**Hand-over note: glass scale for a milling machine refitter**

The customer refits manual milling machines with digital readouts. They need a sealed linear glass scale for the table's long axis: a glass rule in a long housing, read optically by a head that follows it.

- **Volume:** 10,000 a year, at a middle price. Other lengths will follow, so tools bought now should serve them too.
- **Travel:** the table moves 640 mm.
- **Space:** 900 mm long, 65 mm across with the head, 25 mm thick. At most 1.2 kg without the cable, because one fitter holds it while lining it up.
- **Table side:** a painted casting, not machined. Fitters drill and tap M5 or M6 on site, and their holes land up to 1 mm out.
- **Head side:** the saddle bracket takes two M4 screws 60 mm apart, and may lie under the head or in front of it. It can wander 0.3 mm out of line over the travel.
- **Fitting:** fitters carry no gauges for setting the head, and they knock things. A head shoved toward the housing before it is bolted must not break the glass.
- **Readout:** counts 5 µm steps from two square waves a quarter cycle apart, plus one reference pulse. It supplies 5 V and up to 100 mA through a 9-pin D-sub socket with 4-40 posts 25.0 mm apart.
- **Cable:** must reach 2 m through hot chips and survive a 50 N tug.
- **Duty:** rapids of 30 m/min, shaking up to 3 g in interrupted cuts.
- **Environment:** 0 to 45 °C, coolant splash and chips, IP53 when fitted with the opening downward.

The maker is an instrument workshop that assembles by hand at benches. It can't rule gratings, so ruled glass has to come from outside.

# The design

## What 5 µm asks for

- **Counting.** A grating of 20 µm pitch with four edges a cycle gives 5 µm. At 30 m/min that is 0.5 m/s / 20 µm = 25 kHz.
- **Optical gap.** With 850 nm light the fringes vanish at 20² / (2 × 0.85) = 235 µm. The gap must stay well under that, so I set 0.1 mm.
- **Misalignment.** The bracket wanders 0.3 mm, three times the gap. The head therefore can't carry the optics rigidly.
- **Shaking.** The reading carriage should weigh about 7.5 g. At 3 g it pulls with 0.0075 × 3 × 9.81 = 0.22 N.
- **Heat.** Over 20 K, aluminium outgrows 770 mm of glass by 770 × 15e-6 × 20 = 0.23 mm. The glass needs an elastic hold.

## Choices weighed

| Question | Chosen | Rejected, and why |
|---|---|---|
| Pitch | 20 µm, four phases | 10 µm: fringes vanish at 59 µm, too fine a gap for bench assembly |
| Guidance | carriage rolling on the glass | optics fixed to the head: 0.3 mm of wander exceeds the 0.235 mm limit |
| Coupling | one spring wire with a ball tip | link with two pivots: 5 µm of play is already one count |
| Slot seal | two lips meeting in the middle | one lip across the 9.4 mm throat: its edge must move 5.95 mm to pass a 2.5 mm blade, against 1.25 mm from the middle for each of two |
| Housing | aluminium profile | the same section in steel: 279 mm² × 780 mm × 7.85 g/cm³ = 1.7 kg, over the limit alone |
| Setting the head | spacers shipped in place | loose gauges: fitters carry none |

## Long housing, short ends

The housing is a profile 34 × 21 mm and 780 mm long. Other lengths need only another saw cut, and the cast end blocks serve them all. Each block adds 20 mm, for 820 mm overall.

The glass, 770 × 17 × 2 mm, sits with its back edge in a 4 mm channel. Eight pieces of 2.5 mm rubber cord wedge it against one wall, with beads of elastic glue between them. Walls are 2 mm, and 1.6 mm under the shallow band on the broad face.

Each end block has an 8 mm wide slot for an M6 bolt, which leaves the bolt about 1.8 mm either way along the scale and 1 mm across it, and a 7 mm hole for M5 through its back wall. The fitters' holes land up to 1 mm out, which plain clearance would miss: a 6.6 mm slot leaves 0.3 mm across, and a 5.5 mm hole 0.25 mm. Washers under both bolts' heads bridge the wide openings.

The slot's middle is 13 mm from the housing, so the M6 bolt's 12 mm washer has 13 − 5 − 6 = 2 mm before it meets the block's 5 mm plate. At 12 mm it would have 1 mm, short of the slot's 1.8 mm. Two tapped M3 holes take levelling screws against the rough casting. They lie 9.2 mm behind the slot's middle, which clears the washer by 9.2 − 1 − 6 − 1.5 = 0.7 mm. They serve M6 alone: M5 draws the block's back against the casting, at right angles to them, so on a rough casting it needs shims.

## Carriage on five rollers

Three ball bearings run on the glass's face and two on its edge, so only travel stays free. They are 2 × 6 × 2.5 mm, on pins bonded into the carriage.

The coupling wire is 0.9 mm thick and bends over 32.5 mm. Its stiffness is 3 × 190,000 × 0.0322 / 32.5³ = 0.53 N/mm. An 8° set, 25 mm from the ball, is straightened by 3.5 mm when fitted, which gives 1.9 N. The push leans 37° from the face's normal toward the edge and so loads both sets of rollers. The lightest-loaded roller carries an estimated 0.39 N, above the 0.22 N of shaking. A wander of 0.3 mm changes the push by only 0.16 N.

Six infrared diodes shine through the glass and an index grating. Four windows a quarter pitch apart give the two counting signals, a fifth reads the reference mark, and a sixth supplies its threshold. Black bores of 1.6 mm pass only straight light.

## Through the slot without letting coolant in

The lips lean outward and meet in a ridge at the slot's face, so splash on their flanks presses them together. Drawn free, each reaches 0.8 mm past the middle.

A blade 36.5 mm long and 2.5 mm thick, with thin pointed ends, parts them. It carries a 66 mm arm inside the housing. Hooked fingers on the arm hold the carriage near its ball with 0.8 mm of play.

If the head is shoved inward, it lands on the housing after 1.5 mm, while the arm is 2.0 mm from the carriage's edge rollers. If it is lifted, the fingers' horns meet the housing's roof after 1.0 mm, while the fingers are 1.5 mm from the glass.

## Pieces and how they are made

At 10,000 a year, moulds and casting dies pay for themselves.

| Piece | Material | Process, and what it asks |
|---|---|---|
| Housing | aluminium 6063-T6 | extrude, saw, mill ends, tap, anodise; metal round the screw ports |
| End blocks, head body, lid | zinc | die-cast, tumble, chrome; draft and cored openings, tapped threads |
| Lips, glass retainers, cable bush | nitrile rubber | extrude and cut; one constant section |
| Lid gasket | nitrile sponge | steel-rule die; rounded corners |
| Carriage | PBT-GF30 | injection mould, then ream the pin seats in one jig; seats cored in bosses |
| Coupling spring | stainless spring steel 301 | bend wire |
| Three circuit boards | FR4 | etch and reflow; clear room at the screws |
| Spacers | ABS | injection mould; even walls, draft |
| Hood halves | ABS | injection mould, nickel plate; one shape for both |
| Ferrules | brass C260 | turn, nickel plate; a thin sleeve to crimp |

Bought: both gratings, bearings, pins, the drilled ball, screws and nuts, washers for the table bolts (not in the model yet, nor are the M3 levelling screws), sealant, the D-sub plug with its jack screws, and 2.5 m of interlocked stainless conduit, 6.5 mm across, which protects the cable from chips.

## Order of assembly

1. Slide the glass into the housing, wedge the retainers, and slide in the lips.
2. Bond pins and bearings into the carriage. Fit the index grating on a shim, then the boards and the spring.
3. Fit the cable bush, ferrule, conduit and signal board to the head. Seal the wires in the blade, hang the carriage and clamp the spring.
4. Roll head and carriage in from one end, off a loading strip butted against the glass.
5. Screw on the end blocks over a film of flange sealant.
6. Close the plug's hood, set the trimmers, and close the lid.
7. Slide a spacer on from each end and screw it to the head. Pack two M6 washers, 12 mm across, two M5 washers, 10 mm across, and four M3 levelling screws in the box.

The fitter bolts the head up, removes two M2 screws, and slides the spacers off past the end blocks.

## Check against the brief

| Target | Verdict |
|---|---|
| Travel 640 mm | met: 780 − 66 − 2 = 712 mm, 36 mm spare at each end |
| 900 × 65 × 25 mm | met: 820 × 56.5 × 21 mm |
| 1.2 kg without cable | met: about 0.9 kg, of which the housing is 279 mm² × 780 mm × 2.7 g/cm³ = 0.59 kg |
| Table bolts M5 or M6, 1 mm out | met: M6 has 1.8 mm either way along the scale and (8 − 6) / 2 = 1 mm across it; M5 through the back wall has (7 − 5) / 2 = 1 mm all round |
| M4 screws 60 mm apart, below or front | met: through holes and front threads both lie 30 mm either side of the head's middle |
| 0.3 mm wander | met: the wire still clears the nearest roller's boss, 0.55 mm away, and the fingers have 0.8 mm of play |
| Setting without gauges | met: the spacers set 1.5 mm |
| Shove toward the housing | met by the clearances above |
| 5 µm steps, reference pulse | met by layout; signals to be tested |
| 5 V, 100 mA | not shown yet: the rating is 0.4 W / 5 V = 80 mA, but the boards' parts must be added up and the current is to be measured |
| D-sub, 4-40 at 25.0 mm | met: male 9-pin plug, 4-40 jack screws 25.0 mm apart |
| 2 m reach through hot chips | reach met: 2.5 m; the conduit's stand against hot chips to be tested |
| 50 N tug | to be tested at the crimps |
| 30 m/min, 3 g | to be tested |
| 0 to 45 °C | to be tested |
| IP53 | to be tested |
| Middle price | not costed; parts, tools and bench time must be priced before release |
| Other lengths | met: only profile, lips, glass and retainer count change |

Still open for IP53: a small wedge stays open between the lips at each tip of the blade. If dust or spray gets through it, the tips must become thinner than their 0.7 mm.

Trade-offs I accept:

- The end blocks are only last stops. The machine must stop first.
- The front M4 holes run into the through-bolt holes, so a head uses one set or the other.
- The wire hole leaves 0.5 mm of metal on each side in the middle of the blade.
- The outputs are single-ended, with one wire each.

design.py (build123d, millimetres) builds the pieces and their assembly, and ends with product, the parts list, where each made piece names the folder of its shop programs. Its other words: bodies: what moves as one, the first standing still; joins: how the copies of a body hold; joints: a tree, each at 0 in the pose drawn; after: joints that move first; loose: taken away before the rest moves; stops: copies that meet at the end of a range; couples: gears, screws, belts and cables; springs: their two ends; cables: drawn only; order: each copy with the way it comes from, and how far; show: about six seconds of the product at work; comes_out: pulls right out; flexes: a piece that bends as the hinge; bends: pressed aside as the other moves; part_of: the larger machine; in_place: wound, tied or threaded where it sits; yearly: how many are made in a year; spec: the ratings, loads, sizes and flows of such a product. Part 1 of 2:

FILE: design.py
"""Sealed optical linear scale. x runs along the scale, y from its slot to its back, z up from its mounting face."""
from math import cos, radians, sin, sqrt, tan

from build123d import *


# Housing
LENGTH, WIDTH, THICK, WALL = 780, 34, 21, 2
MID = THICK / 2
BAND_Y, BAND_W, BAND_DEEP = 15, 13, 0.4
MOUTH_W = 9.6
DOVETAIL_DEEP, DOVETAIL_ANGLE = 1.4, 40  # takes the shipping spacers
NOTCH_W, NOTCH_PITCH = 3.8, 8.4  # two notches let the spacers' rails out through an end block; the land between them closes the lips' ends
THROAT_W, THROAT_FLARE, ROOM_FRONT, ROOM_BACK = 9.4, 1.6, 8.4, 25.8
ROOT_Y, ROOT_Z, ROOT_D = 2.6, 6.7, 2.4  # lip grooves, z from the middle
CHANNEL_W, RIB_W, RELIEF_W = 4, 5.8, 1.2  # glass channel, its lower rib, and a groove that frees the glass's corner
PORTS = [(6, 3.6), (6, 17.4), (28, 7.1), (28, 17.4)]  # M2.5 end screws
PORT_TAP, PORT_DRILL = 7, 8.5

# Glass, retainers and lips
GLASS_L, GLASS_T, GLASS_EDGE, GLASS_Z = 770, 2, 15, 12  # the grating is on the face at GLASS_Z
RETAINER_D, RETAINER_L, RETAINER_Y, RETAINERS, RETAINER_PITCH = 2.5, 15, 29, 8, 105
LIP_T, LIP_KNEE_Y, LIP_ANGLE = 0.8, 5.5, 45  # 60 Shore A; a foot on the throat's wall, and a flap back toward the mouth
BEAD_D, LIP_NECK = 2.3, 1.1  # snug in the groove, so that the lip can't rock
LIP_PRESS = 0.8  # each flap reaches past the middle, so that they press on each other

# End blocks
BLOCK_L, PLATE_T, FOOT_T, BACK_T, FOOT_Y = 20, 5, 4, 3.2, 8.8
MOUNT_X, SLOT_L, SLOT_W = 13, 9.6, 8  # slot for an M6 bolt up to 1 mm out; its 12 mm washer stays clear of the plate
BACK_HOLE_D, BACK_HOLE_Z = 7, 14  # for an M5 bolt up to 1 mm out, with a 10 mm washer
JACK_Y, JACK_PITCH = 26.2, 6  # M3 levelling holes, behind the M6 bolt's washer
END_SEAT_D, END_SEAT_DEEP = 5.3, 2.6  # sinks the end screws' heads, DIN 974
STOP_Y, STOP_D, STOP_L = 6.2, 3.6, 1  # stops the head's arm
KEY_W, KEY_PLAY = 2, 0.15  # two keys register the block in the housing

# Reading head
HEAD_X, HEAD_L, HEAD_W, HEAD_GAP, BODY_H = 66, 71, 21, 1.5, 17
HEAD_Y = -HEAD_GAP - HEAD_W / 2
HEAD_FRONT = -HEAD_GAP - HEAD_W
BOLTS = [(-30, -15.5), (30, -15.5)]  # M4 bolts to the machine
FRONT_HOLES = [(x, z) for x, _ in BOLTS for z in (6.1, 13.3)]  # M4, for a bracket
LID_SCREWS, LID_SEAT_DEEP = [(-31, -5.2), (31, -5.2)], 2.2
LABEL_L, LABEL_W, LABEL_Y, LABEL_DEEP = 43, 14, -12.7, 0.8
CAVITY_L, CAVITY_W, FLOOR_T = 47, 16, 2.5
SEAL_L, SEAL_W, SEAL_T, SEAL_SEAT = 50, 18.4, 1.5, 1  # lid gasket of closed-cell nitrile sponge
BOARD_Z, BOARD_L, BOARD_W, BOARD_T = 8, 45, 14.4, 1
BOARD_SCREWS = [(-19, 3.5), (19, -3.5)]  # from the board's middle
BOSS_D = 4.6  # for the boards' screws
BLADE_L, BLADE_FLAT, BLADE_T, BLADE_TIP, BLADE_END = 42, 20, 2.5, 0.7, 5.1
RIBBON_HOLE_D, RIBBON_HOLE_L, RIBBON_D, RIBBON_WIRE_D = 1.5, 9, 1.2, 0.3  # ten wires through the blade
ARM_L, ARM_Y, ARM_W, ARM_T, ARM_BAY = 66, 4.6, 2.4, 4, 8  # 2 mm clear of the carriage, so that the head lands on the housing first; the wires turn in the bay
FINGER_T, TOE_T, KEEPER_PLAY = 2.5, 1.4, 0.8  # a hooked finger at each end keeps the carriage on its ball
HORN_Y, HORN_W, HORN_TOP = 9.3, 3, 18  # the fingers' horns meet the housing before the arm can meet the glass
POCKET_Y, POCKET_L, POCKET_W, POCKET_DEEP = -8.8, 7, 3.6, 7
NUT_DEEP, LID_TAP, BOARD_TAP = 3.3, 7, 4.8
CABLE_Y = -9.8
DRAFT, CORE_DRAFT = 1, 2

# Coupling spring
WIRE_D, BEND_R, HOOK_R, HOOK_X, HOOK_LEG = 0.9, 2, 1.7, 30.5, 5  # the hook lies in a V groove, which sets the wire's direction
BALL_D, BALL_GRIP, BALL_Y, BALL_Z = 3, 2, 12.8, 5.4
CLAMP_X, CLAMP_Y, PAD_W, PAD_Z = 27.5, BALL_Y - HOOK_R, 5.8, BALL_Z + 0.1
SET_X, PRELOAD_ANGLE = 19, 8  # 1.9 N; a set at this place keeps the ball from moving along the scale as the wire flexes
PUSH_ANGLE = 37  # its line passes well inside the three face rollers
PUSH = Vector(0, sin(radians(PUSH_ANGLE)), cos(radians(PUSH_ANGLE)))  # toward both the edge and the face of the glass

# Carriage, about its ball
TRUCK_X = -6  # from the head's middle
BEARING_BORE, BEARING_D, BEARING_W, RACE_D, PIN_L = 2, 6, 2.5, 3.2, 6  # MR62 bearings, a slip fit on 2 h8 x 6 dowels
TRUCK_L, TRUCK_FRONT, SPINE_BACK, DECK_L, DECK_BACK, TRUCK_Z, TRUCK_T = 45, 9.3, 14.7, 31.6, 22.4, 7, 4
TRUCK_TOP = TRUCK_Z + TRUCK_T
TONGUE_L, TONGUE_TOP = KEEPER_PLAY + FINGER_T, 8.3  # lies under a finger
WELL_X, WELL_Y, WELL_L, WELL_W = 4.8, 14, 6, 3  # two wells lighten it; the detectors' wires go down one
BEARING_LIFT, PIN_SEAT_D, PILOT_D = 0.3, 2.03, 1.75  # the pins' seats are reamed H7, with room for epoxy
PIN_BOSS_D, PIN_BOSS_L, PIN_SEAT_LS = 5.2, 5.7, [5.7, 5.7, 4.2]  # bosses leave 1.6 round the face rollers' pins; the back seat is blind
PIN_CORE_D, PIN_CORE_L = 1.5, 4  # cored, so that the bosses are sound where they are reamed
BACK_ROLLER_X = -12.8  # beside the index grating, where its boss has room under the glass
FACE_ROLLERS = [(-19.5, SPINE_BACK + BEARING_LIFT), (19.5, SPINE_BACK + BEARING_LIFT), (BACK_ROLLER_X, DECK_BACK + BEARING_LIFT)]
EDGE_ROLLERS = [(x, GLASS_EDGE - BEARING_D / 2) for x in (-15.5, 15.5)]
ROLLER_Z, EDGE_ROLLER_Z = GLASS_Z - BEARING_D / 2, GLASS_Z + (GLASS_T - BEARING_W) / 2
SEAT_D, LUG_W, LUG_BACK = 2.6, 5, 15.3
BALL_AT = Vector(0, BALL_Y, BALL_Z)
SEAT_AT = BALL_AT + PUSH * (BALL_D / sqrt(2) - SEAT_D / 2)  # mouth of the 90 degree cone
WINDOW_D = 1.6  # black bores, which pass only the straight light from each diode to its detector
WINDOWS = {"A0": (-5.7, 19.3), "A180": (-2.9, 19.3), "B90": (2.9, 19.3), "B270": (5.7, 19.3), "REF": (8.3, 21), "BASE": (-8.5, 19.3)}  # BASE reads the counting track through an unruled grey field: always lit, it is REF's threshold
INDEX_L, INDEX_W, INDEX_T = 20.6, 4.5, 1
OPTICAL_GAP, GLUE_LINE = 0.1, 0.15  # set on a shim as the index grating is glued; at 0.23 the fringes of 20 um and 850 nm vanish
INDEX_Z = GLASS_Z - OPTICAL_GAP - INDEX_T
BED_Z = INDEX_Z - GLUE_LINE
OPTIC_T = 0.8
EMITTER_L, EMITTER_W, EMITTER_Y, EMITTER_Z = 26, 15.4, 16.7, 15.8
DETECTOR_L, DETECTOR_W, DETECTOR_Y, DETECTOR_Z = 32, 9.4, 20.4, 4.8
EMITTER_SCREWS = [(-9.5, 12), (9.5, 12)]
DETECTOR_SCREWS, DETECTOR_EAR = [(BACK_ROLLER_X, 15), (13, 19.6)], 3  # the first stands in an ear, in front of the back roller's pin

# Wire holes of the boards
CABLE_PINS = {"+5V": 7, "GND": 2, "B": 8, "A": 6, "Z": 9, "SCREEN": 4}
CABLE_PADS = {net: (15, 5 - 2 * k) for k, net in enumerate(CABLE_PINS)}
RIBBON_PADS = {net: (1.6 * (k - 5), 5.3) for k, net in enumerate(["GND", "BASE", "REF", "B90", "B270", "A0", "A180", "+5V"])}
DETECTOR_PADS = {net: (x, 16.85) for net, (x, _) in {"+5V": (-0.9, 0), "GND": (0.9, 0), **WINDOWS}.items()}
EMITTER_PADS = {"GND": (-1.2, 10.8), "+5V": (1.2, 10.8)}

# Shipping spacers
SPACER_L, SPACER_H, SPACER_W, SPACER_WALL, SPACER_DRAFT = 25, 5, 13, 1.6, 0.55
LEG_T, LEG_L, LEG_W = 2.5, 19, 14
PEG_D, PEG_L, PEG_Y, PEG_PITCH, PEG_HOLE_D = 2.3, 1.8, -3.8, 8, 2.45
SPACER_SCREW, SPACER_TAP, EYE_R = (-5.2, 2.4), 6.5, 2.2  # M2, into the head's end
SHIM_L = 6  # lies in the gap between head and housing
RAIL_DEEP, RAIL_LAND, RAIL_INSIDE, RAIL_PRESS = 1, 0.25, 3.5, 0.3  # the rails splay and spring into the dovetail: each spacer holds about 20 N
RAIL_PLAY, RAIL_LEAD = 0.15, 0.35  # a side: play at the leg, where the rails can't spring, and a lead-in at the end that enters first

# Cable and plug
ARMOUR_D, FERRULE_D, FERRULE_L, SOCKET_D, FERRULE_SOCKET = 6.5, 8, 14, 6.6, 11
ARMOUR_PITCH, ARMOUR_RIB, ARMOUR_BORE = 2.5, 0.28, 4.5
SPIGOT_D, SPIGOT_PITCH, SPIGOT_L, NECK_D, NECK_L, CORE_HOLE_D = 5, 0.5, 6.5, 4.3, 1.5, 3.3
CORE_D = 0.6  # in a screened sheath of 3.1 mm inside the armour
BUSH_BORE, BUSH_D, BUSH_L = 3.1, 4.5, 4  # slides onto the sheath; the ferrule squeezes it to 3.3 long, and it seals and grips
GLAND_D, GLAND_DEEP = SPIGOT_D - SPIGOT_PITCH, 9.8  # to the bush's seat, which is the drill's point
PINCH_W = 2.8  # the hood's bosses grip the sheath
SOCKET_CONE = SOCKET_D / 2 * tan(radians(20))  # the drill's point leads the cable in
COLLAR_L, WAIST_D, WAIST_L = 1.5, 5.5, 2  # inside the hood
COIL_AT, COIL_R, COIL_PITCH, COIL_START, COIL_SWEEP = (368, -97), 81, 6.6, 92, 1958
COIL_OVAL, COIL_LONG_AXIS = 0.035, 146
HOOD_L, HOOD_H, HOOD_WALL, EAR_W, EAR_L = 33, 7.5, 1.5, 31, 6.5  # sized to the standard DE-9 flange
HOOD_SIDE = [(EAR_L, 9.6), (24, 8), (27, 9.2), (HOOD_L, 8.4)]
HOOD_SCREW_X, HOOD_SCREW_Y, HOOD_SEAT, HOOD_DRAFT = 24, 4.4, 4, 3
PLUG_AT, PLUG_ANGLE = (269, -189.5, HOOD_H), 22
FLANGE_X, FLANGE_T, FLANGE_W, FLANGE_H, JACK_SPAN = 1.3, 0.8, 30.8, 12.5, 25  # DE-9 to IEC 60807-3
PLUG_PINS = {n: ((3 - n) * 2.74, 1.42) if n <= 5 else ((7.5 - n) * 2.74, -1.42) for n in range(1, 10)}  # 1 is top left, seen from the pins
CUP_X = 9.5
JACK_CORE_W = 3.2  # the jack screws' threads slide back into it

TAP_DRILL = {2: 1.6, 2.5: 2.05, 3: 2.5, 4: 3.3}
UP = (Align.CENTER, Align.CENTER, Align.MIN)
DOWN = (Align.CENTER, Align.CENTER, Align.MAX)


def facing(origin, normal):
    return Plane(origin=origin, z_dir=normal).location


def span(x0, x1, y0, y1):
    """Corners of a rectangle."""
    return [(x0, y0), (x1, y0), (x1, y1), (x0, y1)]


def dovetail(depth):
    """Half the width of the housing's mouth at that depth."""
    return MOUTH_W / 2 + depth * tan(radians(DOVETAIL_ANGLE))


def mirrored(half):
    """Corners of an outline that is symmetric about its first axis."""
    return [*[(u, -v) for u, v in half], *half[::-1]]


def housing_section():
    glass_top = GLASS_Z + GLASS_T
    with BuildSketch() as section:
        Polygon(*span(0, WIDTH, 0, THICK), align=None)
        with Locations((BAND_Y, THICK)):
            Trapezoid(BAND_W, BAND_DEEP, 45, rotation=180, align=(Align.CENTER, Align.MIN), mode=Mode.SUBTRACT)
        with BuildSketch(mode=Mode.SUBTRACT):
            Polygon(*span(ROOM_FRONT, ROOM_BACK, WALL, THICK - WALL), align=None)
            Polygon(*span(ROOM_BACK, WIDTH - WALL, glass_top - CHANNEL_W, glass_top), align=None)
            Polygon(*span(ROOM_BACK, WIDTH - WALL, WALL, glass_top - CHANNEL_W - RIB_W), align=None)
            with Locations((0, MID)):
                Polygon(*mirrored([(y, dovetail(y)) for y in (0, DOVETAIL_DEEP)]), align=None)
                Polygon(*span(DOVETAIL_DEEP, ROOT_Y, -ROOT_Z, ROOT_Z), align=None)
                Polygon(*mirrored([(ROOT_Y, THROAT_W / 2), (ROOM_FRONT - THROAT_FLARE, THROAT_W / 2), (ROOM_FRONT, THROAT_W / 2 + THROAT_FLARE)]), align=None)
            with Locations((ROOT_Y, MID - ROOT_Z), (ROOT_Y, MID + ROOT_Z)):
                Circle(ROOT_D / 2)
        fillet([v for v in section.vertices() if v.X > ROOT_Y + 1 and v.Y < THICK - 1 or v.X in (0, WIDTH)], 0.4)
        with Locations((WIDTH - WALL - RELIEF_W / 2, glass_top - RELIEF_W / 4)):
            SlotCenterToCenter(RELIEF_W / 2, RELIEF_W, rotation=90, mode=Mode.SUBTRACT)
    return section.sketch


def make_housing():
    with BuildPart() as housing:
        with BuildSketch(Plane.YZ):
            add(housing_section())
        extrude(amount=LENGTH)
        with Locations(*[facing((x, y, z), (1, 0, 0)) for x in (0, LENGTH) for y, z in PORTS]):
            Hole(2.5 / 2, PORT_TAP)
            Hole(TAP_DRILL[2.5] / 2, PORT_DRILL)
    return housing.part


def lip_section():
    """Drawn as extruded, before the other lip and the blade bend its flap."""
    neck_y, foot_z = (DOVETAIL_DEEP + ROOT_Y) / 2, (THROAT_W - LIP_T) / 2
    flap = (foot_z + LIP_PRESS - LIP_T / 2 * sin(radians(LIP_ANGLE))) / cos(radians(LIP_ANGLE))
    with BuildSketch() as section:
        with Locations((ROOT_Y, ROOT_Z)):
            Circle(BEAD_D / 2)
        Polygon(*span(neck_y - LIP_NECK / 2, neck_y + LIP_NECK / 2, foot_z - LIP_T / 2, ROOT_Z), align=None)
        Polygon(*span(neck_y, LIP_KNEE_Y, foot_z - LIP_T / 2, foot_z + LIP_T / 2), align=None)
        with Locations((LIP_KNEE_Y, foot_z)):
            Circle(LIP_T / 2)
            Rectangle(LIP_T, flap, rotation=-LIP_ANGLE, align=(Align.CENTER, Align.MAX))
        fillet(section.vertices().sort_by_distance((LIP_KNEE_Y - LIP_T, foot_z - LIP_T / 2))[0], 0.2)
    return section.sketch


def make_lip():
    with BuildPart() as lip:
        with BuildSketch(Plane.YZ):
            add(lip_section())
        extrude(amount=LENGTH / 2, both=True)
    return lip.part


def make_glass():
    with BuildPart() as glass:
        Box(GLASS_L, WIDTH - WALL - GLASS_EDGE, GLASS_T, align=(Align.CENTER, Align.MIN, Align.MIN))
        chamfer(glass.faces().filter_by(Axis.X).edges(), 0.4)  # leads the rollers on
    return glass.part


def make_retainer():
    with BuildPart() as retainer:
        Cylinder(RETAINER_D / 2, RETAINER_L, rotation=(0, 90, 0))
    return retainer.part


def end_block_blank():
    """The right block before its holes: the seal face at x = 0, the foot toward +x."""
    with BuildPart() as blank:
        with BuildSketch(Plane.YZ):
            Polygon((FOOT_Y, 0), (WIDTH, 0), (WIDTH, THICK), (WIDTH - BACK_T, THICK), (WIDTH - BACK_T, FOOT_T), (FOOT_Y, FOOT_T), align=None)
        extrude(amount=BLOCK_L)
        with BuildSketch(Plane.YZ):
            Polygon(*span(0, WIDTH, 0, THICK), align=None)
            with Locations((0, MID)), GridLocations(0, NOTCH_PITCH, 1, 2):
                Rectangle(2 * DOVETAIL_DEEP, NOTCH_W, mode=Mode.SUBTRACT)
        extrude(amount=PLATE_T)
        sides = [f for f in blank.faces() if abs(f.normal_at().X) < 0.1 and f.center().Z > 0.1 and f.center().Y < WIDTH - 0.1]
        draft(sides, Plane.YZ, DRAFT)
        tip = blank.faces().sort_by(Axis.X)[-1].edges()
        fillet([tip.sort_by(Axis.Y)[0], tip.sort_by(Axis.Z)[-1]], 2.5)
        fillet(blank.edges().sort_by_distance((BLOCK_L - 5, WIDTH - BACK_T, FOOT_T))[0], 1)
    return blank.part


def cast_end_block():
    with BuildPart() as block:
        add(end_block_blank())
        with Locations(facing((0, STOP_Y, MID), (-1, 0, 0))):
            Cone(STOP_D / 2, STOP_D / 2 - 0.1, STOP_L, align=UP)
        with BuildSketch(Plane.YZ):
            Polygon(*span(ROOM_FRONT + 1, ROOM_FRONT + 1 + KEY_W, WALL + KEY_PLAY, THICK - WALL - KEY_PLAY), align=None)
            with Locations((WIDTH - WALL - KEY_W, GLASS_Z + GLASS_T - CHANNEL_W / 2)):
                Rectangle(KEY_W, CHANNEL_W - 2 * KEY_PLAY)
        extrude(amount=-STOP_L, taper=5)
        with Locations(*[facing((PLATE_T, y, z), (1, 0, 0)) for y, z in PORTS]):
            Cone(END_SEAT_D / 2, END_SEAT_D / 2 + 0.1, END_SEAT_DEEP, align=DOWN, mode=Mode.SUBTRACT)
            Hole(2.9 / 2, PLATE_T)
        with BuildSketch():
            with Locations((MOUNT_X, WIDTH / 2)):
                SlotOverall(SLOT_L + 0.3, SLOT_W + 0.3)
        extrude(amount=FOOT_T, taper=CORE_DRAFT, mode=Mode.SUBTRACT)
        with Locations(facing((MOUNT_X, WIDTH, BACK_HOLE_Z), (0, 1, 0))):
            Cone(BACK_HOLE_D / 2, BACK_HOLE_D / 2 + 0.15, BACK_T, align=DOWN, mode=Mode.SUBTRACT)
    return block.part


def make_right_end_block():
    with BuildPart() as block:
        add(cast_end_block())
        with Locations((MOUNT_X, JACK_Y, 0)), GridLocations(JACK_PITCH, 0, 2, 1):
            Hole(3 / 2)
    return block.part


def make_left_end_block():
    return mirror(make_right_end_block(), Plane.YZ)


def hook_line(x, short):
    """The spring's centre line from x: its long leg, the bend behind the clamp screw, and the short leg."""
    with BuildLine() as path:
        leg = Line((x, BALL_Y, BALL_Z), (HOOK_X, BALL_Y, BALL_Z))
        bend = TangentArc(leg @ 1, leg @ 1 - (0, 2 * HOOK_R, 0), tangent=(1, 0, 0))
        Line(bend @ 1, bend @ 1 - (short, 0, 0))
    return path.wire()

def cast_head_body():
    parting, pad_x = Plane.XY.offset(MID), CLAMP_X - PAD_W / 2
    fingers = [TRUCK_X - TRUCK_L / 2 - TONGUE_L, TRUCK_X + TRUCK_L / 2 + KEEPER_PLAY]
    with BuildPart() as body:
        lower, upper = MID * tan(radians(DRAFT)), (BODY_H - MID) * tan(radians(DRAFT))
        with BuildSketch(Plane.YZ):
            Polygon((HEAD_FRONT + lower, 0), (-HEAD_GAP - lower, 0), (-HEAD_GAP, MID), (-HEAD_GAP - upper, BODY_H), (HEAD_FRONT + upper, BODY_H), (HEAD_FRONT, MID), align=None)
        extrude(amount=HEAD_L / 2, both=True)
        # cavity and board bosses
        with BuildSketch(Plane.XY.offset(BODY_H)):
            with Locations((0, HEAD_Y)):
                RectangleRounded(CAVITY_L, CAVITY_W, 1.5)
        extrude(amount=FLOOR_T - BODY_H, taper=1.5, mode=Mode.SUBTRACT)
        fillet(body.faces().filter_by(Axis.Z).sort_by(Axis.Z)[1].edges(), 0.6)
        with Locations(*[(x, HEAD_Y + y, FLOOR_T) for x, y in BOARD_SCREWS]):
            Cone(BOSS_D / 2 + 0.2, BOSS_D / 2, BOARD_Z - FLOOR_T, align=UP)
        # blade and arm
        with BuildSketch(Plane.XZ.offset(-BLADE_END)) as blade:
            half = [(BLADE_L / 2, 0), (BLADE_FLAT / 2, BLADE_T / 2), (-BLADE_FLAT / 2, BLADE_T / 2)]
            with Locations((0, MID)):
                Polygon(*half, *[(-x, -z) for x, z in half], align=None)
            fillet(blade.vertices().filter_by_position(Axis.X, -BLADE_FLAT / 2, BLADE_FLAT / 2), 20)
            fillet(blade.vertices().filter_by(lambda v: abs(v.X) > BLADE_L / 2 - 1), BLADE_TIP / 2)
        extrude(amount=BLADE_END + HEAD_GAP + 1)
        fillet(body.edges(Select.NEW), 0.5)
        with BuildSketch(parting) as arm:
            Polygon(*span(-ARM_L / 2, ARM_L / 2, ARM_Y, ARM_Y + ARM_W), align=None)
            Rectangle(ARM_BAY, WIDTH, mode=Mode.SUBTRACT)
            Polygon(*span(pad_x, ARM_L / 2, ARM_Y, CLAMP_Y - HOOK_R), align=None)
            fillet(arm.vertices(), 0.6)
        extrude(amount=ARM_T / 2, both=True, taper=DRAFT)
        # fingers: a bridge over the carriage's tongue, a toe behind it, a rib and a horn
        toe = SPINE_BACK + KEEPER_PLAY
        for y0, y1, z in ((ARM_Y + 1, toe + TOE_T, TONGUE_TOP + KEEPER_PLAY), (toe, toe + TOE_T, TRUCK_Z), (ARM_Y + 1, HORN_Y + 1, MID + ARM_T / 2), (HORN_Y, HORN_Y + HORN_W, HORN_TOP)):
            with BuildSketch(parting):
                for x in fingers:
                    Polygon(*span(x, x + FINGER_T, y0, y1), align=None)
            extrude(amount=z - MID, taper=DRAFT)
        # pad with the spring's groove
        with BuildSketch(parting):
            Polygon(*span(pad_x, ARM_L / 2, CLAMP_Y - PAD_W / 2, CLAMP_Y + PAD_W / 2), align=None)
        extrude(amount=PAD_Z - MID, taper=DRAFT)
        with BuildSketch(Plane.YZ.offset(pad_x - 1)):
            with Locations((BALL_Y, BALL_Z)):
                Rectangle(WIRE_D, WIRE_D, rotation=45)
        sweep(path=hook_line(pad_x - 1, HOOK_X - pad_x + 1), mode=Mode.SUBTRACT)
        # bolt holes; nut pockets and lightening pockets underneath
        with Locations(*[(x, y, MID) for x, y in BOLTS]):
            Cone(4.5 / 2, 4.8 / 2, BODY_H - MID, align=UP, mode=Mode.SUBTRACT)
            Cone(4.8 / 2, 4.5 / 2, MID - NUT_DEEP, align=DOWN, mode=Mode.SUBTRACT)
        with BuildSketch():
            with Locations(*BOLTS):
                RegularPolygon(7.3 / 2, 6, major_radius=False, rotation=30)
        extrude(amount=NUT_DEEP, taper=CORE_DRAFT, mode=Mode.SUBTRACT)
        with BuildSketch():
            with Locations(*[(x, POCKET_Y) for x, _ in BOLTS]):
                RectangleRounded(POCKET_L, POCKET_W, 1.2)
        extrude(amount=POCKET_DEEP, taper=CORE_DRAFT, mode=Mode.SUBTRACT)
        fillet(body.edges(Select.LAST).group_by(Axis.Z)[-1], 0.6)
        # cable port, its blind twin, and holes for the spacers' pegs
        for side, depth in ((1, (HEAD_L - CAVITY_L) / 2 + 1), (-1, 9.5)):
            with Locations(facing((side * HEAD_L / 2, CABLE_Y, MID), (side, 0, 0))):
                Cone(CORE_HOLE_D / 2, 4 / 2, depth, align=DOWN, mode=Mode.SUBTRACT)
            with Locations(*[facing((side * HEAD_L / 2, PEG_Y, MID + k * PEG_PITCH / 2), (side, 0, 0)) for k in (-1, 1)]):
                Hole(PEG_HOLE_D / 2, PEG_L + 0.3)
    return body.part


def make_head_body():
    with BuildPart() as body:
        add(cast_head_body())
        with Locations(*[facing((x, HEAD_FRONT, z), (0, -1, 0)) for x, z in FRONT_HOLES]):
            Hole(4 / 2, BOLTS[0][1] - HEAD_FRONT)
        with Locations(*[(x, y, BODY_H) for x, y in LID_SCREWS]):
            Hole(2.5 / 2, LID_TAP)
            Hole(TAP_DRILL[2.5] / 2, LID_TAP + 1)
        with Locations(*[(x, HEAD_Y + y, BOARD_Z) for x, y in BOARD_SCREWS]):
            Hole(2 / 2, BOARD_TAP)
            Hole(TAP_DRILL[2] / 2, BOARD_TAP + 1)
        with Locations((CLAMP_X, CLAMP_Y, MID)):
            Hole(2 / 2)
        with Locations(*[facing((k * HEAD_L / 2, *SPACER_SCREW), (k, 0, 0)) for k in (-1, 1)]):
            Hole(2 / 2, SPACER_TAP)
            Hole(TAP_DRILL[2] / 2, SPACER_TAP + 1.2)
        with Locations(facing((0, BLADE_END, MID), (0, 1, 0))):
            Hole(RIBBON_HOLE_D / 2, RIBBON_HOLE_L + 1)
        with Locations(facing((HEAD_L / 2, CABLE_Y, MID), (1, 0, 0))):
            Hole(SPIGOT_D / 2, SPIGOT_L + 1)
            Hole(GLAND_D / 2, GLAND_DEEP)
        with Locations(facing((HEAD_L / 2 - GLAND_DEEP, CABLE_Y, MID), (1, 0, 0))):
            Cone(0, GLAND_D / 2, GLAND_D / 2 / tan(radians(59)), align=DOWN, mode=Mode.SUBTRACT)
    return body.part


def make_lid():
    high = THICK - BODY_H
    with BuildPart() as lid:
        with BuildSketch():
            with Locations((0, HEAD_Y)):
                RectangleRounded(HEAD_L, HEAD_W - 0.2, 0.5)
        extrude(amount=high, taper=1.5)
        with BuildSketch(Plane.XY.offset(high)):
            with Locations((0, LABEL_Y)):
                Rectangle(LABEL_L, LABEL_W)
        extrude(amount=-LABEL_DEEP, taper=45, mode=Mode.SUBTRACT)
        with Locations((0, LABEL_Y + LABEL_W / 2 + 1.2, high)):  # index mark
            Cone(0.3, 0.9, 0.6, align=DOWN, mode=Mode.SUBTRACT)
        with Locations(*[(x, y, high) for x, y in BOLTS]):
            Cone(7.8 / 2, 8.1 / 2, high, align=DOWN, mode=Mode.SUBTRACT)
            Cone(7.8 / 2, 8.8 / 2, 0.5, align=DOWN, mode=Mode.SUBTRACT)
        with Locations(*[(x, y, high) for x, y in LID_SCREWS]):
            Cone(5.3 / 2, 5.5 / 2, LID_SEAT_DEEP, align=DOWN, mode=Mode.SUBTRACT)
            Hole(2.9 / 2)
        with BuildSketch():  # gasket seat
            with Locations((0, HEAD_Y)):
                RectangleRounded(SEAL_L + 0.4, SEAL_W + 0.4, 1.7)
        extrude(amount=SEAL_SEAT, taper=5, mode=Mode.SUBTRACT)
    return lid.part


def make_lid_gasket():
    with BuildPart() as gasket:
        with BuildSketch():
            RectangleRounded(SEAL_L, SEAL_W, 1.5)
        extrude(amount=SEAL_T)
    return gasket.part


def board(length, width, thickness, middle, screws, hole, ear=None):
    with BuildPart() as plate:
        with BuildSketch() as outline:
            with Locations((0, middle)):
                Rectangle(length, width)
            if ear:
                Polygon(*ear, align=None)
            fillet(outline.vertices(), 1)
            with Locations(*screws):
                Circle(hole / 2, mode=Mode.SUBTRACT)
        extrude(amount=thickness)
    return plate.part


def make_signal_board():
    return board(BOARD_L, BOARD_W, BOARD_T, 0, BOARD_SCREWS, 2.2)


def make_detector_board():
    x, y = DETECTOR_SCREWS[0]
    return board(DETECTOR_L, DETECTOR_W, OPTIC_T, DETECTOR_Y, DETECTOR_SCREWS, 2.5, span(-DETECTOR_L / 2, x + DETECTOR_EAR, y - DETECTOR_EAR, DETECTOR_Y))


def make_emitter_board():
    """Fitted face down, turned about y."""
    return board(EMITTER_L, EMITTER_W, OPTIC_T, EMITTER_Y, EMITTER_SCREWS, 2.5)


def moulded_carriage():
    end = TRUCK_L / 2 + TONGUE_L
    with BuildPart() as carriage:
        with BuildSketch(Plane.XY.offset(ROLLER_Z)) as plan:
            Polygon(*span(-end, end, TRUCK_FRONT, SPINE_BACK), align=None)
            Polygon(*span(-DECK_L / 2, DECK_L / 2, TRUCK_FRONT, DECK_BACK), align=None)
            with Locations((-WELL_X, WELL_Y), (WELL_X, WELL_Y)):
                Rectangle(WELL_W, WELL_L, mode=Mode.SUBTRACT)
            fillet(plan.vertices(), 0.6)
        extrude(amount=TRUCK_T / 2, both=True, taper=DRAFT)
        # bosses round the face rollers' pins, flush with the drafted sides
        with BuildPart():
            extrude(plan.sketch, PIN_BOSS_D, both=True, taper=DRAFT)
            with Locations(*[facing((x, y, ROLLER_Z), (0, 1, 0)) for x, y in FACE_ROLLERS]):
                Cylinder(PIN_BOSS_D / 2, PIN_BOSS_L, align=DOWN, mode=Mode.INTERSECT)
        with Locations((-end, SPINE_BACK, TONGUE_TOP), (end, SPINE_BACK, TONGUE_TOP)):
            Box(2 * TONGUE_L, WIDTH, TRUCK_T, align=UP, mode=Mode.SUBTRACT)
        # shoulders for the bearings' inner rings, and the cored seats
        with Locations(*[facing((x, y, ROLLER_Z), (0, 1, 0)) for x, y in FACE_ROLLERS]):
            Cone(RACE_D / 2 + 0.2, RACE_D / 2 - 0.05, BEARING_LIFT + 0.1, align=DOWN)
            Cone(PIN_CORE_D / 2 - 0.05, PIN_CORE_D / 2, PIN_CORE_L, align=DOWN, mode=Mode.SUBTRACT)
        with Locations(*[(x, y, EDGE_ROLLER_Z) for x, y in EDGE_ROLLERS]):
            Cone(RACE_D / 2 + 0.5, RACE_D / 2 - 0.05, EDGE_ROLLER_Z - TRUCK_TOP, align=DOWN)
            Hole(PIN_CORE_D / 2)
        # posts for the boards
        with Locations(*[(x, y, EMITTER_Z) for x, y in EMITTER_SCREWS]):
            Cone(BOSS_D / 2 + 0.2, BOSS_D / 2, EMITTER_Z - TRUCK_TOP, align=DOWN)
            Hole(PILOT_D / 2, 6)
        with Locations(*[(x, y, TRUCK_Z) for x, y in DETECTOR_SCREWS]):
            Cone(BOSS_D / 2, BOSS_D / 2 + 0.1, TRUCK_Z - DETECTOR_Z - OPTIC_T, align=DOWN)
            Hole(PILOT_D / 2)
        # lug with the ball's seat
        with BuildSketch(Plane.YZ):
            slope, low = tan(radians(PUSH_ANGLE)), SEAT_AT.Z - SEAT_D / 2
            Polygon(*[(SEAT_AT.Y + (SEAT_AT.Z - z) / slope, z) for z in (TRUCK_Z, low)], (LUG_BACK - 0.1, low), (LUG_BACK, TRUCK_Z), align=None)
        extrude(amount=LUG_W / 2, both=True)
        with Locations(facing(SEAT_AT, PUSH)):
            Cone(SEAT_D / 2, 0.3, SEAT_D / 2 - 0.3, align=UP, mode=Mode.SUBTRACT)
        # bed of the index grating, and the windows
        with Locations((0, DECK_BACK, BED_Z)):
            Box(INDEX_L + 0.4, 2 * INDEX_W + 0.2, 1, align=UP, mode=Mode.SUBTRACT)
        with Locations(*WINDOWS.values()):
            Hole(WINDOW_D / 2)
    return carriage.part


def make_carriage():
    with BuildPart() as carriage:
        add(moulded_carriage())
        for (x, y), depth in zip(FACE_ROLLERS, PIN_SEAT_LS):
            with Locations(facing((x, y, ROLLER_Z), (0, 1, 0))):
                Hole(PIN_SEAT_D / 2, depth)
        with Locations(*EDGE_ROLLERS):
            Hole(PIN_SEAT_D / 2)
    return carriage.part


def make_index_grating():
    with BuildPart() as plate:
        Box(INDEX_L, INDEX_W, INDEX_T, align=(Align.CENTER, Align.MAX, Align.MIN))
    return plate.part


def make_coupling_spring():
    """In the head's frame. Its preload holds the set straight."""
    start = TRUCK_X + BALL_D / 2 - BALL_GRIP
    with BuildPart() as spring:
        with BuildSketch(Plane.YZ.offset(start)):
            with Locations((BALL_Y, BALL_Z)):
                Circle(WIRE_D / 2)
        sweep(path=hook_line(start, HOOK_LEG))
    return spring.part


def make_ball():
    with BuildPart() as ball:
        Sphere(BALL_D / 2)
        with Locations(facing((BALL_D / 2, 0, 0), (1, 0, 0))):
            Hole(WIRE_D / 2 + 0.02, BALL_GRIP)
    return ball.part


def shipping_spacer(leg_length):
    """From the head's end face along +x, about the middle plane: a sprung channel with two rails, a leg, a shim and two pegs."""
    eye = (SPACER_SCREW[0], SPACER_SCREW[1] - MID)
    with BuildPart() as spacer:
        for x, splay in ((0, -RAIL_PLAY - RAIL_LEAD), (LEG_T, -RAIL_PLAY), (SPACER_L, RAIL_PRESS)):
            lean, tip = x * tan(radians(SPACER_DRAFT)), RAIL_DEEP + RAIL_LAND
            outside = [(lean - SPACER_H, SPACER_W / 2 - lean), (0, SPACER_W / 2 - lean)]
            rail = [(0, dovetail(0) + splay), (RAIL_DEEP, dovetail(RAIL_DEEP) + splay), (tip, dovetail(RAIL_DEEP) + splay)]
            inside = [(tip, RAIL_INSIDE + lean + min(splay, 0)), (SPACER_WALL - SPACER_H - lean, SPACER_W / 2 - SPACER_WALL + lean)]
            with BuildSketch(Plane.YZ.offset(x)) as channel:
                Polygon(*mirrored(outside + rail + inside), align=None)
                fillet(channel.vertices().group_by(Axis.X)[1], 0.9)
                fillet(channel.vertices().group_by(Axis.X)[0], 2)
        loft(ruled=True)
        with BuildSketch(Plane.YZ) as leg:
            Polygon(*span(-leg_length, -0.3, -LEG_W / 2, LEG_W / 2), align=None)
            Polygon(*span(eye[0] - EYE_R, -0.3, eye[1] - EYE_R, -FERRULE_D / 2 - 0.3), align=None)
            fillet(leg.vertices().filter_by_position(Axis.X, -leg_length - EYE_R, -1), 0.8)
        extrude(amount=LEG_T, taper=DRAFT)
        with Locations(facing((LEG_T, *eye), (1, 0, 0))):
            Hole(2.3 / 2, LEG_T)
        with BuildSketch(Plane.YZ):
            Polygon(*span(-HEAD_GAP, 0, -SPACER_W / 2, SPACER_W / 2), align=None)
        extrude(amount=-SHIM_L, taper=SPACER_DRAFT)
        with Locations(*[facing((0, PEG_Y, k * PEG_PITCH / 2), (-1, 0, 0)) for k in (-1, 1)]):
            Cone(PEG_D / 2, PEG_D / 2 - 0.05, PEG_L, align=UP)
    return spacer.part


def make_left_spacer():
    return mirror(shipping_spacer(LEG_L), Plane.YZ)


def make_right_spacer():
    """Its leg ends short of the ferrule."""
    return shipping_spacer(-CABLE_Y - FERRULE_D / 2 - 0.3)


def ferrule(tail):
    """From z = 0 up; tail: the (diameter, length) steps below it. The sleeve is drawn as it is before crimping."""
    with BuildPart() as sleeve:
        Cylinder(FERRULE_D / 2, FERRULE_L, align=UP)
        z = 0
        for d, length in tail:
            with Locations((0, 0, z)):
                Cylinder(d / 2, length, align=DOWN)
            z -= length
        ends = sleeve.edges().filter_by(GeomType.CIRCLE).sort_by(Axis.Z)
        chamfer([ends[0], ends[-1]], 0.3)
        with Locations((0, 0, FERRULE_L)):
            CounterBoreHole(CORE_HOLE_D / 2, SOCKET_D / 2, FERRULE_SOCKET)
        with Locations((0, 0, FERRULE_L - FERRULE_SOCKET)):
            Cone(0, SOCKET_D / 2, SOCKET_CONE, align=DOWN, mode=Mode.SUBTRACT)
    return sleeve.part


def make_head_ferrule():
    return ferrule([(NECK_D, NECK_L), (SPIGOT_D, SPIGOT_L - NECK_L)])


def make_plug_ferrule():
    return ferrule([(WAIST_D, WAIST_L), (FERRULE_D, COLLAR_L)])


def hood_blank():
    """The outside of a half hood: the plug's end at x = 0, the joint face at z = 0."""
    side = [(0, EAR_W / 2), (EAR_L, EAR_W / 2), *HOOD_SIDE]
    with BuildPart() as blank:
        with BuildSketch() as plan:
            Polygon(*mirrored(side), align=None)
            crooks = plan.vertices().filter_by(lambda v: abs(v.X - EAR_L) < 0.1 and abs(v.Y) < JACK_SPAN / 2)
            fillet(plan.vertices().filter_by_position(Axis.X, 1, HOOD_L) - crooks, 1.5)
            fillet(crooks, 0.4)  # clear of the jack screws' heads
        extrude(amount=HOOD_H, taper=HOOD_DRAFT)
        fillet([e for e in blank.faces().sort_by(Axis.Z)[-1].edges() if e.center().X > 1], 0.9)
    return blank.part


def make_hood_half():
    inner = [(EAR_L - HOOD_WALL, HOOD_SIDE[0][1] - HOOD_WALL), *[(min(x, HOOD_L - HOOD_WALL), y - HOOD_WALL) for x, y in HOOD_SIDE[1:]]]
    with BuildPart() as hood:
        add(hood_blank())
        with BuildSketch() as room:
            Polygon(*mirrored(inner), align=None)
            with Locations((HOOD_SCREW_X, 0)), GridLocations(0, PINCH_W + 10, 1, 2):
                SlotOverall(10, 6, rotation=90, mode=Mode.SUBTRACT)
            fillet(room.vertices().filter_by(lambda v: abs(v.Y) > HOOD_SCREW_Y + 1), 1)
        extrude(amount=HOOD_H - HOOD_WALL, taper=HOOD_DRAFT, mode=Mode.SUBTRACT)
        fillet(hood.edges(Select.LAST).group_by(Axis.Z)[-1], 0.5)
        # seats of the plug's shell, flange and back, DE-9
        for x0, x1, w, h in ((-1, FLANGE_X, EAR_W + 2, 5), (FLANGE_X - 0.1, FLANGE_X + FLANGE_T + 0.15, EAR_W + 2, FLANGE_H / 2 + 0.1), (FLANGE_X + FLANGE_T, EAR_L - 0.9, 19.8, 5.6)):
            with BuildSketch():
                Polygon(*span(x0, x1, -w / 2, w / 2), align=None)
            extrude(amount=h, taper=0.6, mode=Mode.SUBTRACT)
        with BuildSketch():  # the ears are cored out
            with Locations(((FLANGE_X + EAR_L - HOOD_WALL) / 2, 0)), GridLocations(0, JACK_SPAN, 1, 2):
                Rectangle(EAR_L - HOOD_WALL - FLANGE_X, JACK_CORE_W)
        extrude(amount=HOOD_H - HOOD_WALL, taper=DRAFT, mode=Mode.SUBTRACT)
        with Locations(*[facing((EAR_L, k * JACK_SPAN / 2, 0), (1, 0, 0)) for k in (-1, 1)]):
            Hole(2.3 / 2, HOOD_WALL + 1)
        with Locations(facing((HOOD_L, 0, 0), (1, 0, 0))):
            Hole(WAIST_D / 2 + 0.05, HOOD_WALL + 1)
        # label recess, screw head and nut
        with BuildSketch(Plane.XY.offset(HOOD_H)):
            with Locations((11, 0)):
                RectangleRounded(7, 9, 0.6)
        extrude(amount=-0.4, taper=10, mode=Mode.SUBTRACT)
        with BuildSketch(Plane.XY.offset(HOOD_H)):
            with Locations((HOOD_SCREW_X, -HOOD_SCREW_Y)):
                Circle(4.5 / 2)
            with Locations((HOOD_SCREW_X, HOOD_SCREW_Y)):
                RegularPolygon(4.2 / 2, 6, major_radius=False)
        extrude(amount=HOOD_SEAT - HOOD_H, taper=DRAFT, mode=Mode.SUBTRACT)
        with Locations((HOOD_SCREW_X, 0, 0)), GridLocations(0, 2 * HOOD_SCREW_Y, 1, 2):
            Hole(2.4 / 2)
    return hood.part

def make_plug():
    """DE-9 male with solder cups, in the hood's frame."""
    face = Plane.YZ.offset(FLANGE_X)
    with BuildPart() as plug:
        with BuildSketch(face):
            RectangleRounded(FLANGE_W, FLANGE_H, 1)
            with GridLocations(JACK_SPAN, 0, 2, 1):
                Circle(3.05 / 2, mode=Mode.SUBTRACT)
        extrude(amount=FLANGE_T)
        with BuildSketch(face) as shell:
            Trapezoid(18.8, 9.2, 80, rotation=180)
            fillet(shell.vertices(), 2.6)
            offset(amount=-0.45, mode=Mode.SUBTRACT)
            with Locations(*PLUG_PINS.values()):
                Circle(1 / 2)
        extrude(amount=-5.9)
        with BuildSketch(face) as back:
            Trapezoid(20.2, 10.7, 80, rotation=180)
            fillet(back.vertices(), 2.6)
        extrude(amount=4)
        with BuildSketch(face):
            with Locations(*PLUG_PINS.values()):
                Circle(1.5 / 2)
        extrude(amount=CUP_X - FLANGE_X)
    return plug.part


def make_jack_screw():
    """4-40 UNC, waisted so that it stays in the hood."""
    with BuildPart() as screw:
        Cylinder(4.6 / 2, 2.5, align=UP)
        Cylinder(2.2 / 2, 5, align=DOWN)
        with Locations((0, 0, -5)):
            Cylinder(2.85 / 2, 4.5, align=DOWN)
        with Locations((0, 0, 2.5)):
            Box(5, 0.7, 1, align=DOWN, mode=Mode.SUBTRACT)
    return screw.part


def ring(bore, outside, width):
    with BuildPart() as tube:
        Cylinder(outside / 2, width, align=UP)
        Hole(bore / 2)
    return tube.part


def make_cable_bush():
    return ring(BUSH_BORE, BUSH_D, BUSH_L)


def make_wire_seal():
    return ring(RIBBON_D, RIBBON_HOLE_D - 0.04, RIBBON_HOLE_L)


def make_pin():
    with BuildPart() as pin:
        Cylinder(BEARING_BORE / 2, PIN_L, align=UP)
        chamfer(pin.edges().filter_by(GeomType.CIRCLE), 0.2)
    return pin.part


def pan_screw(d, length):
    """ISO 7045, or its like with a thread for plastics."""
    with BuildPart() as screw:
        Cylinder(d, 0.8 * d, align=UP)
        fillet(screw.edges().sort_by(Axis.Z)[-1], 0.45 * d)
        Cylinder(d / 2, length, align=DOWN)
        with Locations((0, 0, 0.8 * d)), PolarLocations(0, 2, angular_range=180):
            Box(1.1 * d, 0.22 * d, 0.45 * d, align=DOWN, mode=Mode.SUBTRACT)
    return screw.part


def make_end_screw():
    """ISO 4762 M2.5 x 8."""
    with BuildPart() as screw:
        Cylinder(4.5 / 2, 2.5, align=UP)
        Cylinder(2.5 / 2, 8, align=DOWN)
        with BuildSketch(Plane.XY.offset(2.5)):
            RegularPolygon(2 / 2, 6, major_radius=False)
        extrude(amount=-1.4, mode=Mode.SUBTRACT)
    return screw.part


def make_hood_nut():
    """ISO 4032 M2."""
    with BuildPart() as nut:
        with BuildSketch():
            RegularPolygon(4 / 2, 6, major_radius=False)
            Circle(2 / 2, mode=Mode.SUBTRACT)
        extrude(amount=1.6)
    return nut.part


def on(place, point, way, body="head"):
    """A cable's point and heading, given in a piece's frame."""
    at = (place * Pos(point)).position
    return [body, [round(v, 2) for v in at], [round(v, 2) for v in (place * Pos(Vector(point) + way)).position - at]]


def cable_run():
    """From the head's ferrule along the housing, round the coil and over it to the plug's ferrule."""
    points = [on(HEAD, (HEAD_L / 2 + FERRULE_L - FERRULE_SOCKET, CABLE_Y, MID), (1, 0, 0)), on(HEAD, (HEAD_L / 2 + FERRULE_L + 8, CABLE_Y, MID), (1, 0, 0))]
    points += [["head", [205, -13.5, 5], [1, 0, -0.04]], ["head", [290, -11, ARMOUR_D / 2], [1, 0, 0]]]
    for k in range(45):
        turned = COIL_SWEEP * k / 44
        angle = COIL_START - turned
        radius = COIL_R - COIL_PITCH * turned / 360 + COIL_OVAL * COIL_R * cos(radians(2 * (angle - COIL_LONG_AXIS)))
        points.append(on(Pos(*COIL_AT) * Rot(0, 0, angle), (radius, 0, ARMOUR_D * (0.5 + max(0, k - 41) / 3)), (0, -1, 0)))
    return points + [on(PLUG, (x, 0, z), (-1, 0, 0)) for x, z in ((72, 2.4), (HOOD_L + FERRULE_L + 2, 0), (HOOD_L + FERRULE_L - FERRULE_SOCKET, 0))]


def make_armour():
    run = cable_run()
    path = Spline(*[Vector(at) for _, at, _ in run], tangents=[Vector(way) for *_, way in run], tangent_scalars=[1] * len(run)).edge()
    count = 2 * round(path.length / ARMOUR_PITCH)
    planes = [Plane(path @ (k / count), x_dir=(path % (k / count)).cross(Vector(0, 0, 1)), z_dir=path % (k / count)) for k in range(count + 1)]
    ribs = [Wire.make_circle(ARMOUR_D / 2 - ARMOUR_RIB * (k % 2), plane) for k, plane in enumerate(planes)]
    bores = [Wire.make_circle(ARMOUR_BORE / 2, plane) for plane in [*planes[:-5:6], planes[-1]]]
    ends = [Face(ribs[k], [bores[k]]) for k in (0, -1)]
    return Solid(Shell([*Shell.make_loft(ribs, ruled=True).faces(), *Shell.make_loft(bores, ruled=True).faces(), *ends]))


HEAD = Pos(HEAD_X, 0, 0)
TRUCK = HEAD * Pos(TRUCK_X, 0, 0)
PLUG = Pos(PLUG_AT) * Rot(0, 0, PLUG_ANGLE)
FLIP = Rot(180, 0, 0)
ROLLERS = [*[TRUCK * facing((x, y, ROLLER_Z), (0, 1, 0)) for x, y in FACE_ROLLERS], *[TRUCK * Pos(x, y, EDGE_ROLLER_Z) for x, y in EDGE_ROLLERS]]
SPACER_SCREWS = [HEAD * facing((k * (HEAD_L / 2 + LEG_T), *SPACER_SCREW), (k, 0, 0)) for k in (-1, 1)]

if __name__ == "__main__":
    lip, retainer, hood = make_lip(), make_retainer(), make_hood_half()
    end_screw, small_screw, lid_screw, hood_screw = make_end_screw(), pan_screw(2, 5), pan_screw(2.5, 8), pan_screw(2, 10)
    pin, inner, outer = make_pin(), ring(BEARING_BORE, RACE_D, BEARING_W), ring(RACE_D, BEARING_D, BEARING_W)
    nut, jack_screw, optic_screw, spacer_screw = make_hood_nut(), make_jack_screw(), pan_screw(2.2, 6), pan_screw(2, 8)
    seat = PLATE_T - END_SEAT_DEEP
    assembly = Compound(children=[
        Pos(0, 0, 0) * make_housing(),  # Housing-1
        Pos(LENGTH / 2, GLASS_EDGE, GLASS_Z) * make_glass(),  # Glass scale-1
        *[Pos(LENGTH / 2 + (k - (RETAINERS - 1) / 2) * RETAINER_PITCH, RETAINER_Y, GLASS_Z - (CHANNEL_W - GLASS_T) / 2) * retainer for k in range(RETAINERS)],  # Glass retainer
        *[Pos(LENGTH / 2, 0, MID) * Rot(0, a, 0) * lip for a in (0, 180)],  # Sealing lip
        Pos(0, 0, 0) * make_left_end_block(),  # Left end block-1
        Pos(LENGTH, 0, 0) * make_right_end_block(),  # Right end block-1
        *[facing((x, y, z), (side, 0, 0)) * end_screw for x, side in ((-seat, -1), (LENGTH + seat, 1)) for y, z in PORTS],  # End screw
        HEAD * make_head_body(),  # Head body-1
        HEAD * Pos(0, 0, BODY_H) * make_lid(),  # Lid-1
        HEAD * Pos(0, HEAD_Y, BODY_H) * make_lid_gasket(),  # Lid gasket-1
        *[HEAD * Pos(x, y, THICK - LID_SEAT_DEEP) * lid_screw for x, y in LID_SCREWS],  # Lid screw
        HEAD * Pos(0, HEAD_Y, BOARD_Z) * make_signal_board(),  # Signal board-1
        *[HEAD * Pos(x, HEAD_Y + y, BOARD_Z + BOARD_T) * small_screw for x, y in BOARD_SCREWS],  # Board screw
        TRUCK * make_carriage(),  # Carriage-1
        *[place * Pos(0, 0, BEARING_W - PIN_L) * pin for place in ROLLERS],  # Bearing pin
        *[place * inner for place in ROLLERS],  # Bearing inner ring
        *[place * outer for place in ROLLERS],  # Bearing outer ring
        TRUCK * Pos(0, DECK_BACK, INDEX_Z) * make_index_grating(),  # Index grating-1
        TRUCK * Pos(0, 0, EMITTER_Z + OPTIC_T) * Rot(0, 180, 0) * make_emitter_board(),  # Emitter board-1
        *[TRUCK * Pos(x, y, EMITTER_Z + OPTIC_T) * optic_screw for x, y in EMITTER_SCREWS],  # Carriage screw
        TRUCK * Pos(0, 0, DETECTOR_Z) * make_detector_board(),  # Detector board-1
        *[TRUCK * Pos(x, y, DETECTOR_Z) * FLIP * optic_screw for x, y in DETECTOR_SCREWS],  # Carriage screw
        HEAD * make_coupling_spring(),  # Coupling spring-1
        TRUCK * Pos(BALL_AT) * make_ball(),  # Ball tip-1
        HEAD * Pos(CLAMP_X, CLAMP_Y, BALL_Z - WIRE_D / 2) * FLIP * small_screw,  # Clamp screw-1
        HEAD * facing((0, BLADE_END, MID), (0, -1, 0)) * make_wire_seal(),  # Wire seal-1
        HEAD * Pos(-HEAD_L / 2, 0, MID) * make_left_spacer(),  # Left spacer-1
        HEAD * Pos(HEAD_L / 2, 0, MID) * make_right_spacer(),  # Right spacer-1
        *[place * spacer_screw for place in SPACER_SCREWS],  # Spacer screw
        HEAD * facing((HEAD_L / 2, CABLE_Y, MID), (1, 0, 0)) * make_head_ferrule(),  # Head ferrule-1
        HEAD * facing((HEAD_L / 2 - GLAND_DEEP, CABLE_Y, MID), (1, 0, 0)) * make_cable_bush(),  # Cable bush-1
        Pos(0, 0, 0) * make_armour(),  # Cable armour-1
        PLUG * facing((HOOD_L + 0.1, 0, 0), (1, 0, 0)) * make_plug_ferrule(),  # Plug ferrule-1
        *[PLUG * Rot(a, 0, 0) * hood for a in (180, 0)],  # Hood half
        PLUG * make_plug(),  # Plug-1
        *[PLUG * facing((EAR_L, k * JACK_SPAN / 2, 0), (1, 0, 0)) * jack_screw for k in (-1, 1)],  # Jack screw
        *[PLUG * Rot(a, 0, 0) * Pos(HOOD_SCREW_X, -HOOD_SCREW_Y, HOOD_SEAT) * hood_screw for a in (0, 180)],  # Hood screw
        *[PLUG * Rot(a, 0, 0) * Pos(HOOD_SCREW_X, HOOD_SCREW_Y, HOOD_SEAT) * nut for a in (180, 0)],  # Hood nut
    ])


def copies(name, *numbers):
    return [f"{name}-{n}" for n in numbers]


def made(folder, material, finish, **more):
    return {"folder": folder, "material": material, "finish": finish, **more}


def core(net):
    """A core or the screen's drain wire, from its pad on the signal board to its solder cup."""
    x, y = CABLE_PADS[net]
    start = [on(HEAD, (x, HEAD_Y + y, BOARD_Z + BOARD_T), (0, 0, 1)), on(HEAD, (CAVITY_L / 2 - 0.5, CABLE_Y, MID), (1, 0, 0))]
    end = [on(PLUG, (HOOD_SCREW_X - 4, 0, 0), (-1, 0, 0)), on(PLUG, (CUP_X, *PLUG_PINS[CABLE_PINS[net]]), (-1, 0, 0))]
    return {"d": CORE_D, "finish": "black plastic", "through": start + cable_run() + end}


def ribbon(net, pad, z):
    """A wire from the signal board through the blade, in a free loop over the carriage, and up to the emitters or down a well to the detectors."""
    x, y = RIBBON_PADS[net]
    head = [((x, HEAD_Y + y, BOARD_Z + BOARD_T), (0, 0, 1)), ((0, HEAD_Y + CAVITY_W / 2, MID), (0, 1, 0)), ((0, BLADE_END, MID), (0, 1, 0)), ((-0.5, 7.5, 12.8), (0, 0.5, 1))]
    up = [((-WELL_X, 12.5, 13.3), (0, 1, 0))]
    down = [((-WELL_X, 12.5, TRUCK_TOP), (0, 0, -1)), ((-WELL_X, 12.5, TRUCK_Z), (0, 0, -1)), ((-WELL_X, LUG_BACK, 3.6), (0, 1, 0))]
    truck = [((1, 10.5, 13.8), (-1, 0, 0)), *(up if z > GLASS_Z else down), ((*pad, z), (0, 0, 1))]
    return {"d": RIBBON_WIRE_D, "finish": "grey plastic", "through": [on(HEAD, *point) for point in head] + [on(TRUCK, *point, "carriage") for point in truck]}


BEARING = "ball bearing MR62ZZ 2 x 6 x 2.5"
REACH = ARM_L / 2 + STOP_L
TRAVEL = [HEAD_X + REACH - LENGTH, HEAD_X - REACH]
SPRING_ROOT = BALL_AT + (HEAD_X + CLAMP_X - 1, 0, 0)
UNSCREWED = 360 * 15
PLUG_WAY = [cos(radians(PLUG_ANGLE)), sin(radians(PLUG_ANGLE)), 0]
FIVE = range(1, 6)
ROLLER_WAYS = [[0, 1, 0]] * 3 + [[0, 0, 1]] * 2

product = {
    "name": "linear glass scale",
    "yearly": 10000,
    "part_of": "milling machine",
    "pieces": {
        "Housing": made("housing", "aluminium 6063-T6", "anodised aluminium"),
        "Glass scale": {"bought": "glass scale 770 x 17 x 2, chrome grating of 20 um pitch, chrome reference track with one clear coded mark", "material": "glass", "finish": "clear", "grams": 65},
        "Glass retainer": made("retainer", "rubber NBR", "black rubber"),
        "Sealing lip": made("lip", "rubber NBR", "black rubber", flexible=True),
        "Left end block": made("left_end_block", "zinc", "chrome"),
        "Right end block": made("right_end_block", "zinc", "chrome"),
        "End screw": {"bought": "ISO4762 M2.5x8"},
        "Head body": made("head_body", "zinc", "chrome"),
        "Lid": made("lid", "zinc", "chrome"),
        "Lid gasket": made("lid_gasket", "foam", "black foam"),
        "Lid screw": {"bought": "ISO7045 M2.5x8"},
        "Signal board": made("signal_board", "FR4", "green plastic"),
        "Emitter board": made("emitter_board", "FR4", "green plastic"),
        "Detector board": made("detector_board", "FR4", "green plastic"),
        "Board screw": {"bought": "ISO7045 M2x5"},
        "Carriage": made("carriage", "PBT-GF30", "black plastic"),
        "Carriage screw": {"bought": "TAPPING 2.2x6"},
        "Bearing pin": {"bought": "ISO2338 2x6"},
        "Bearing inner ring": {"bought": BEARING, "material": "bearing steel 100Cr6", "finish": "steel"},
        "Bearing outer ring": {"bought": BEARING, "material": "bearing steel 100Cr6", "finish": "steel"},
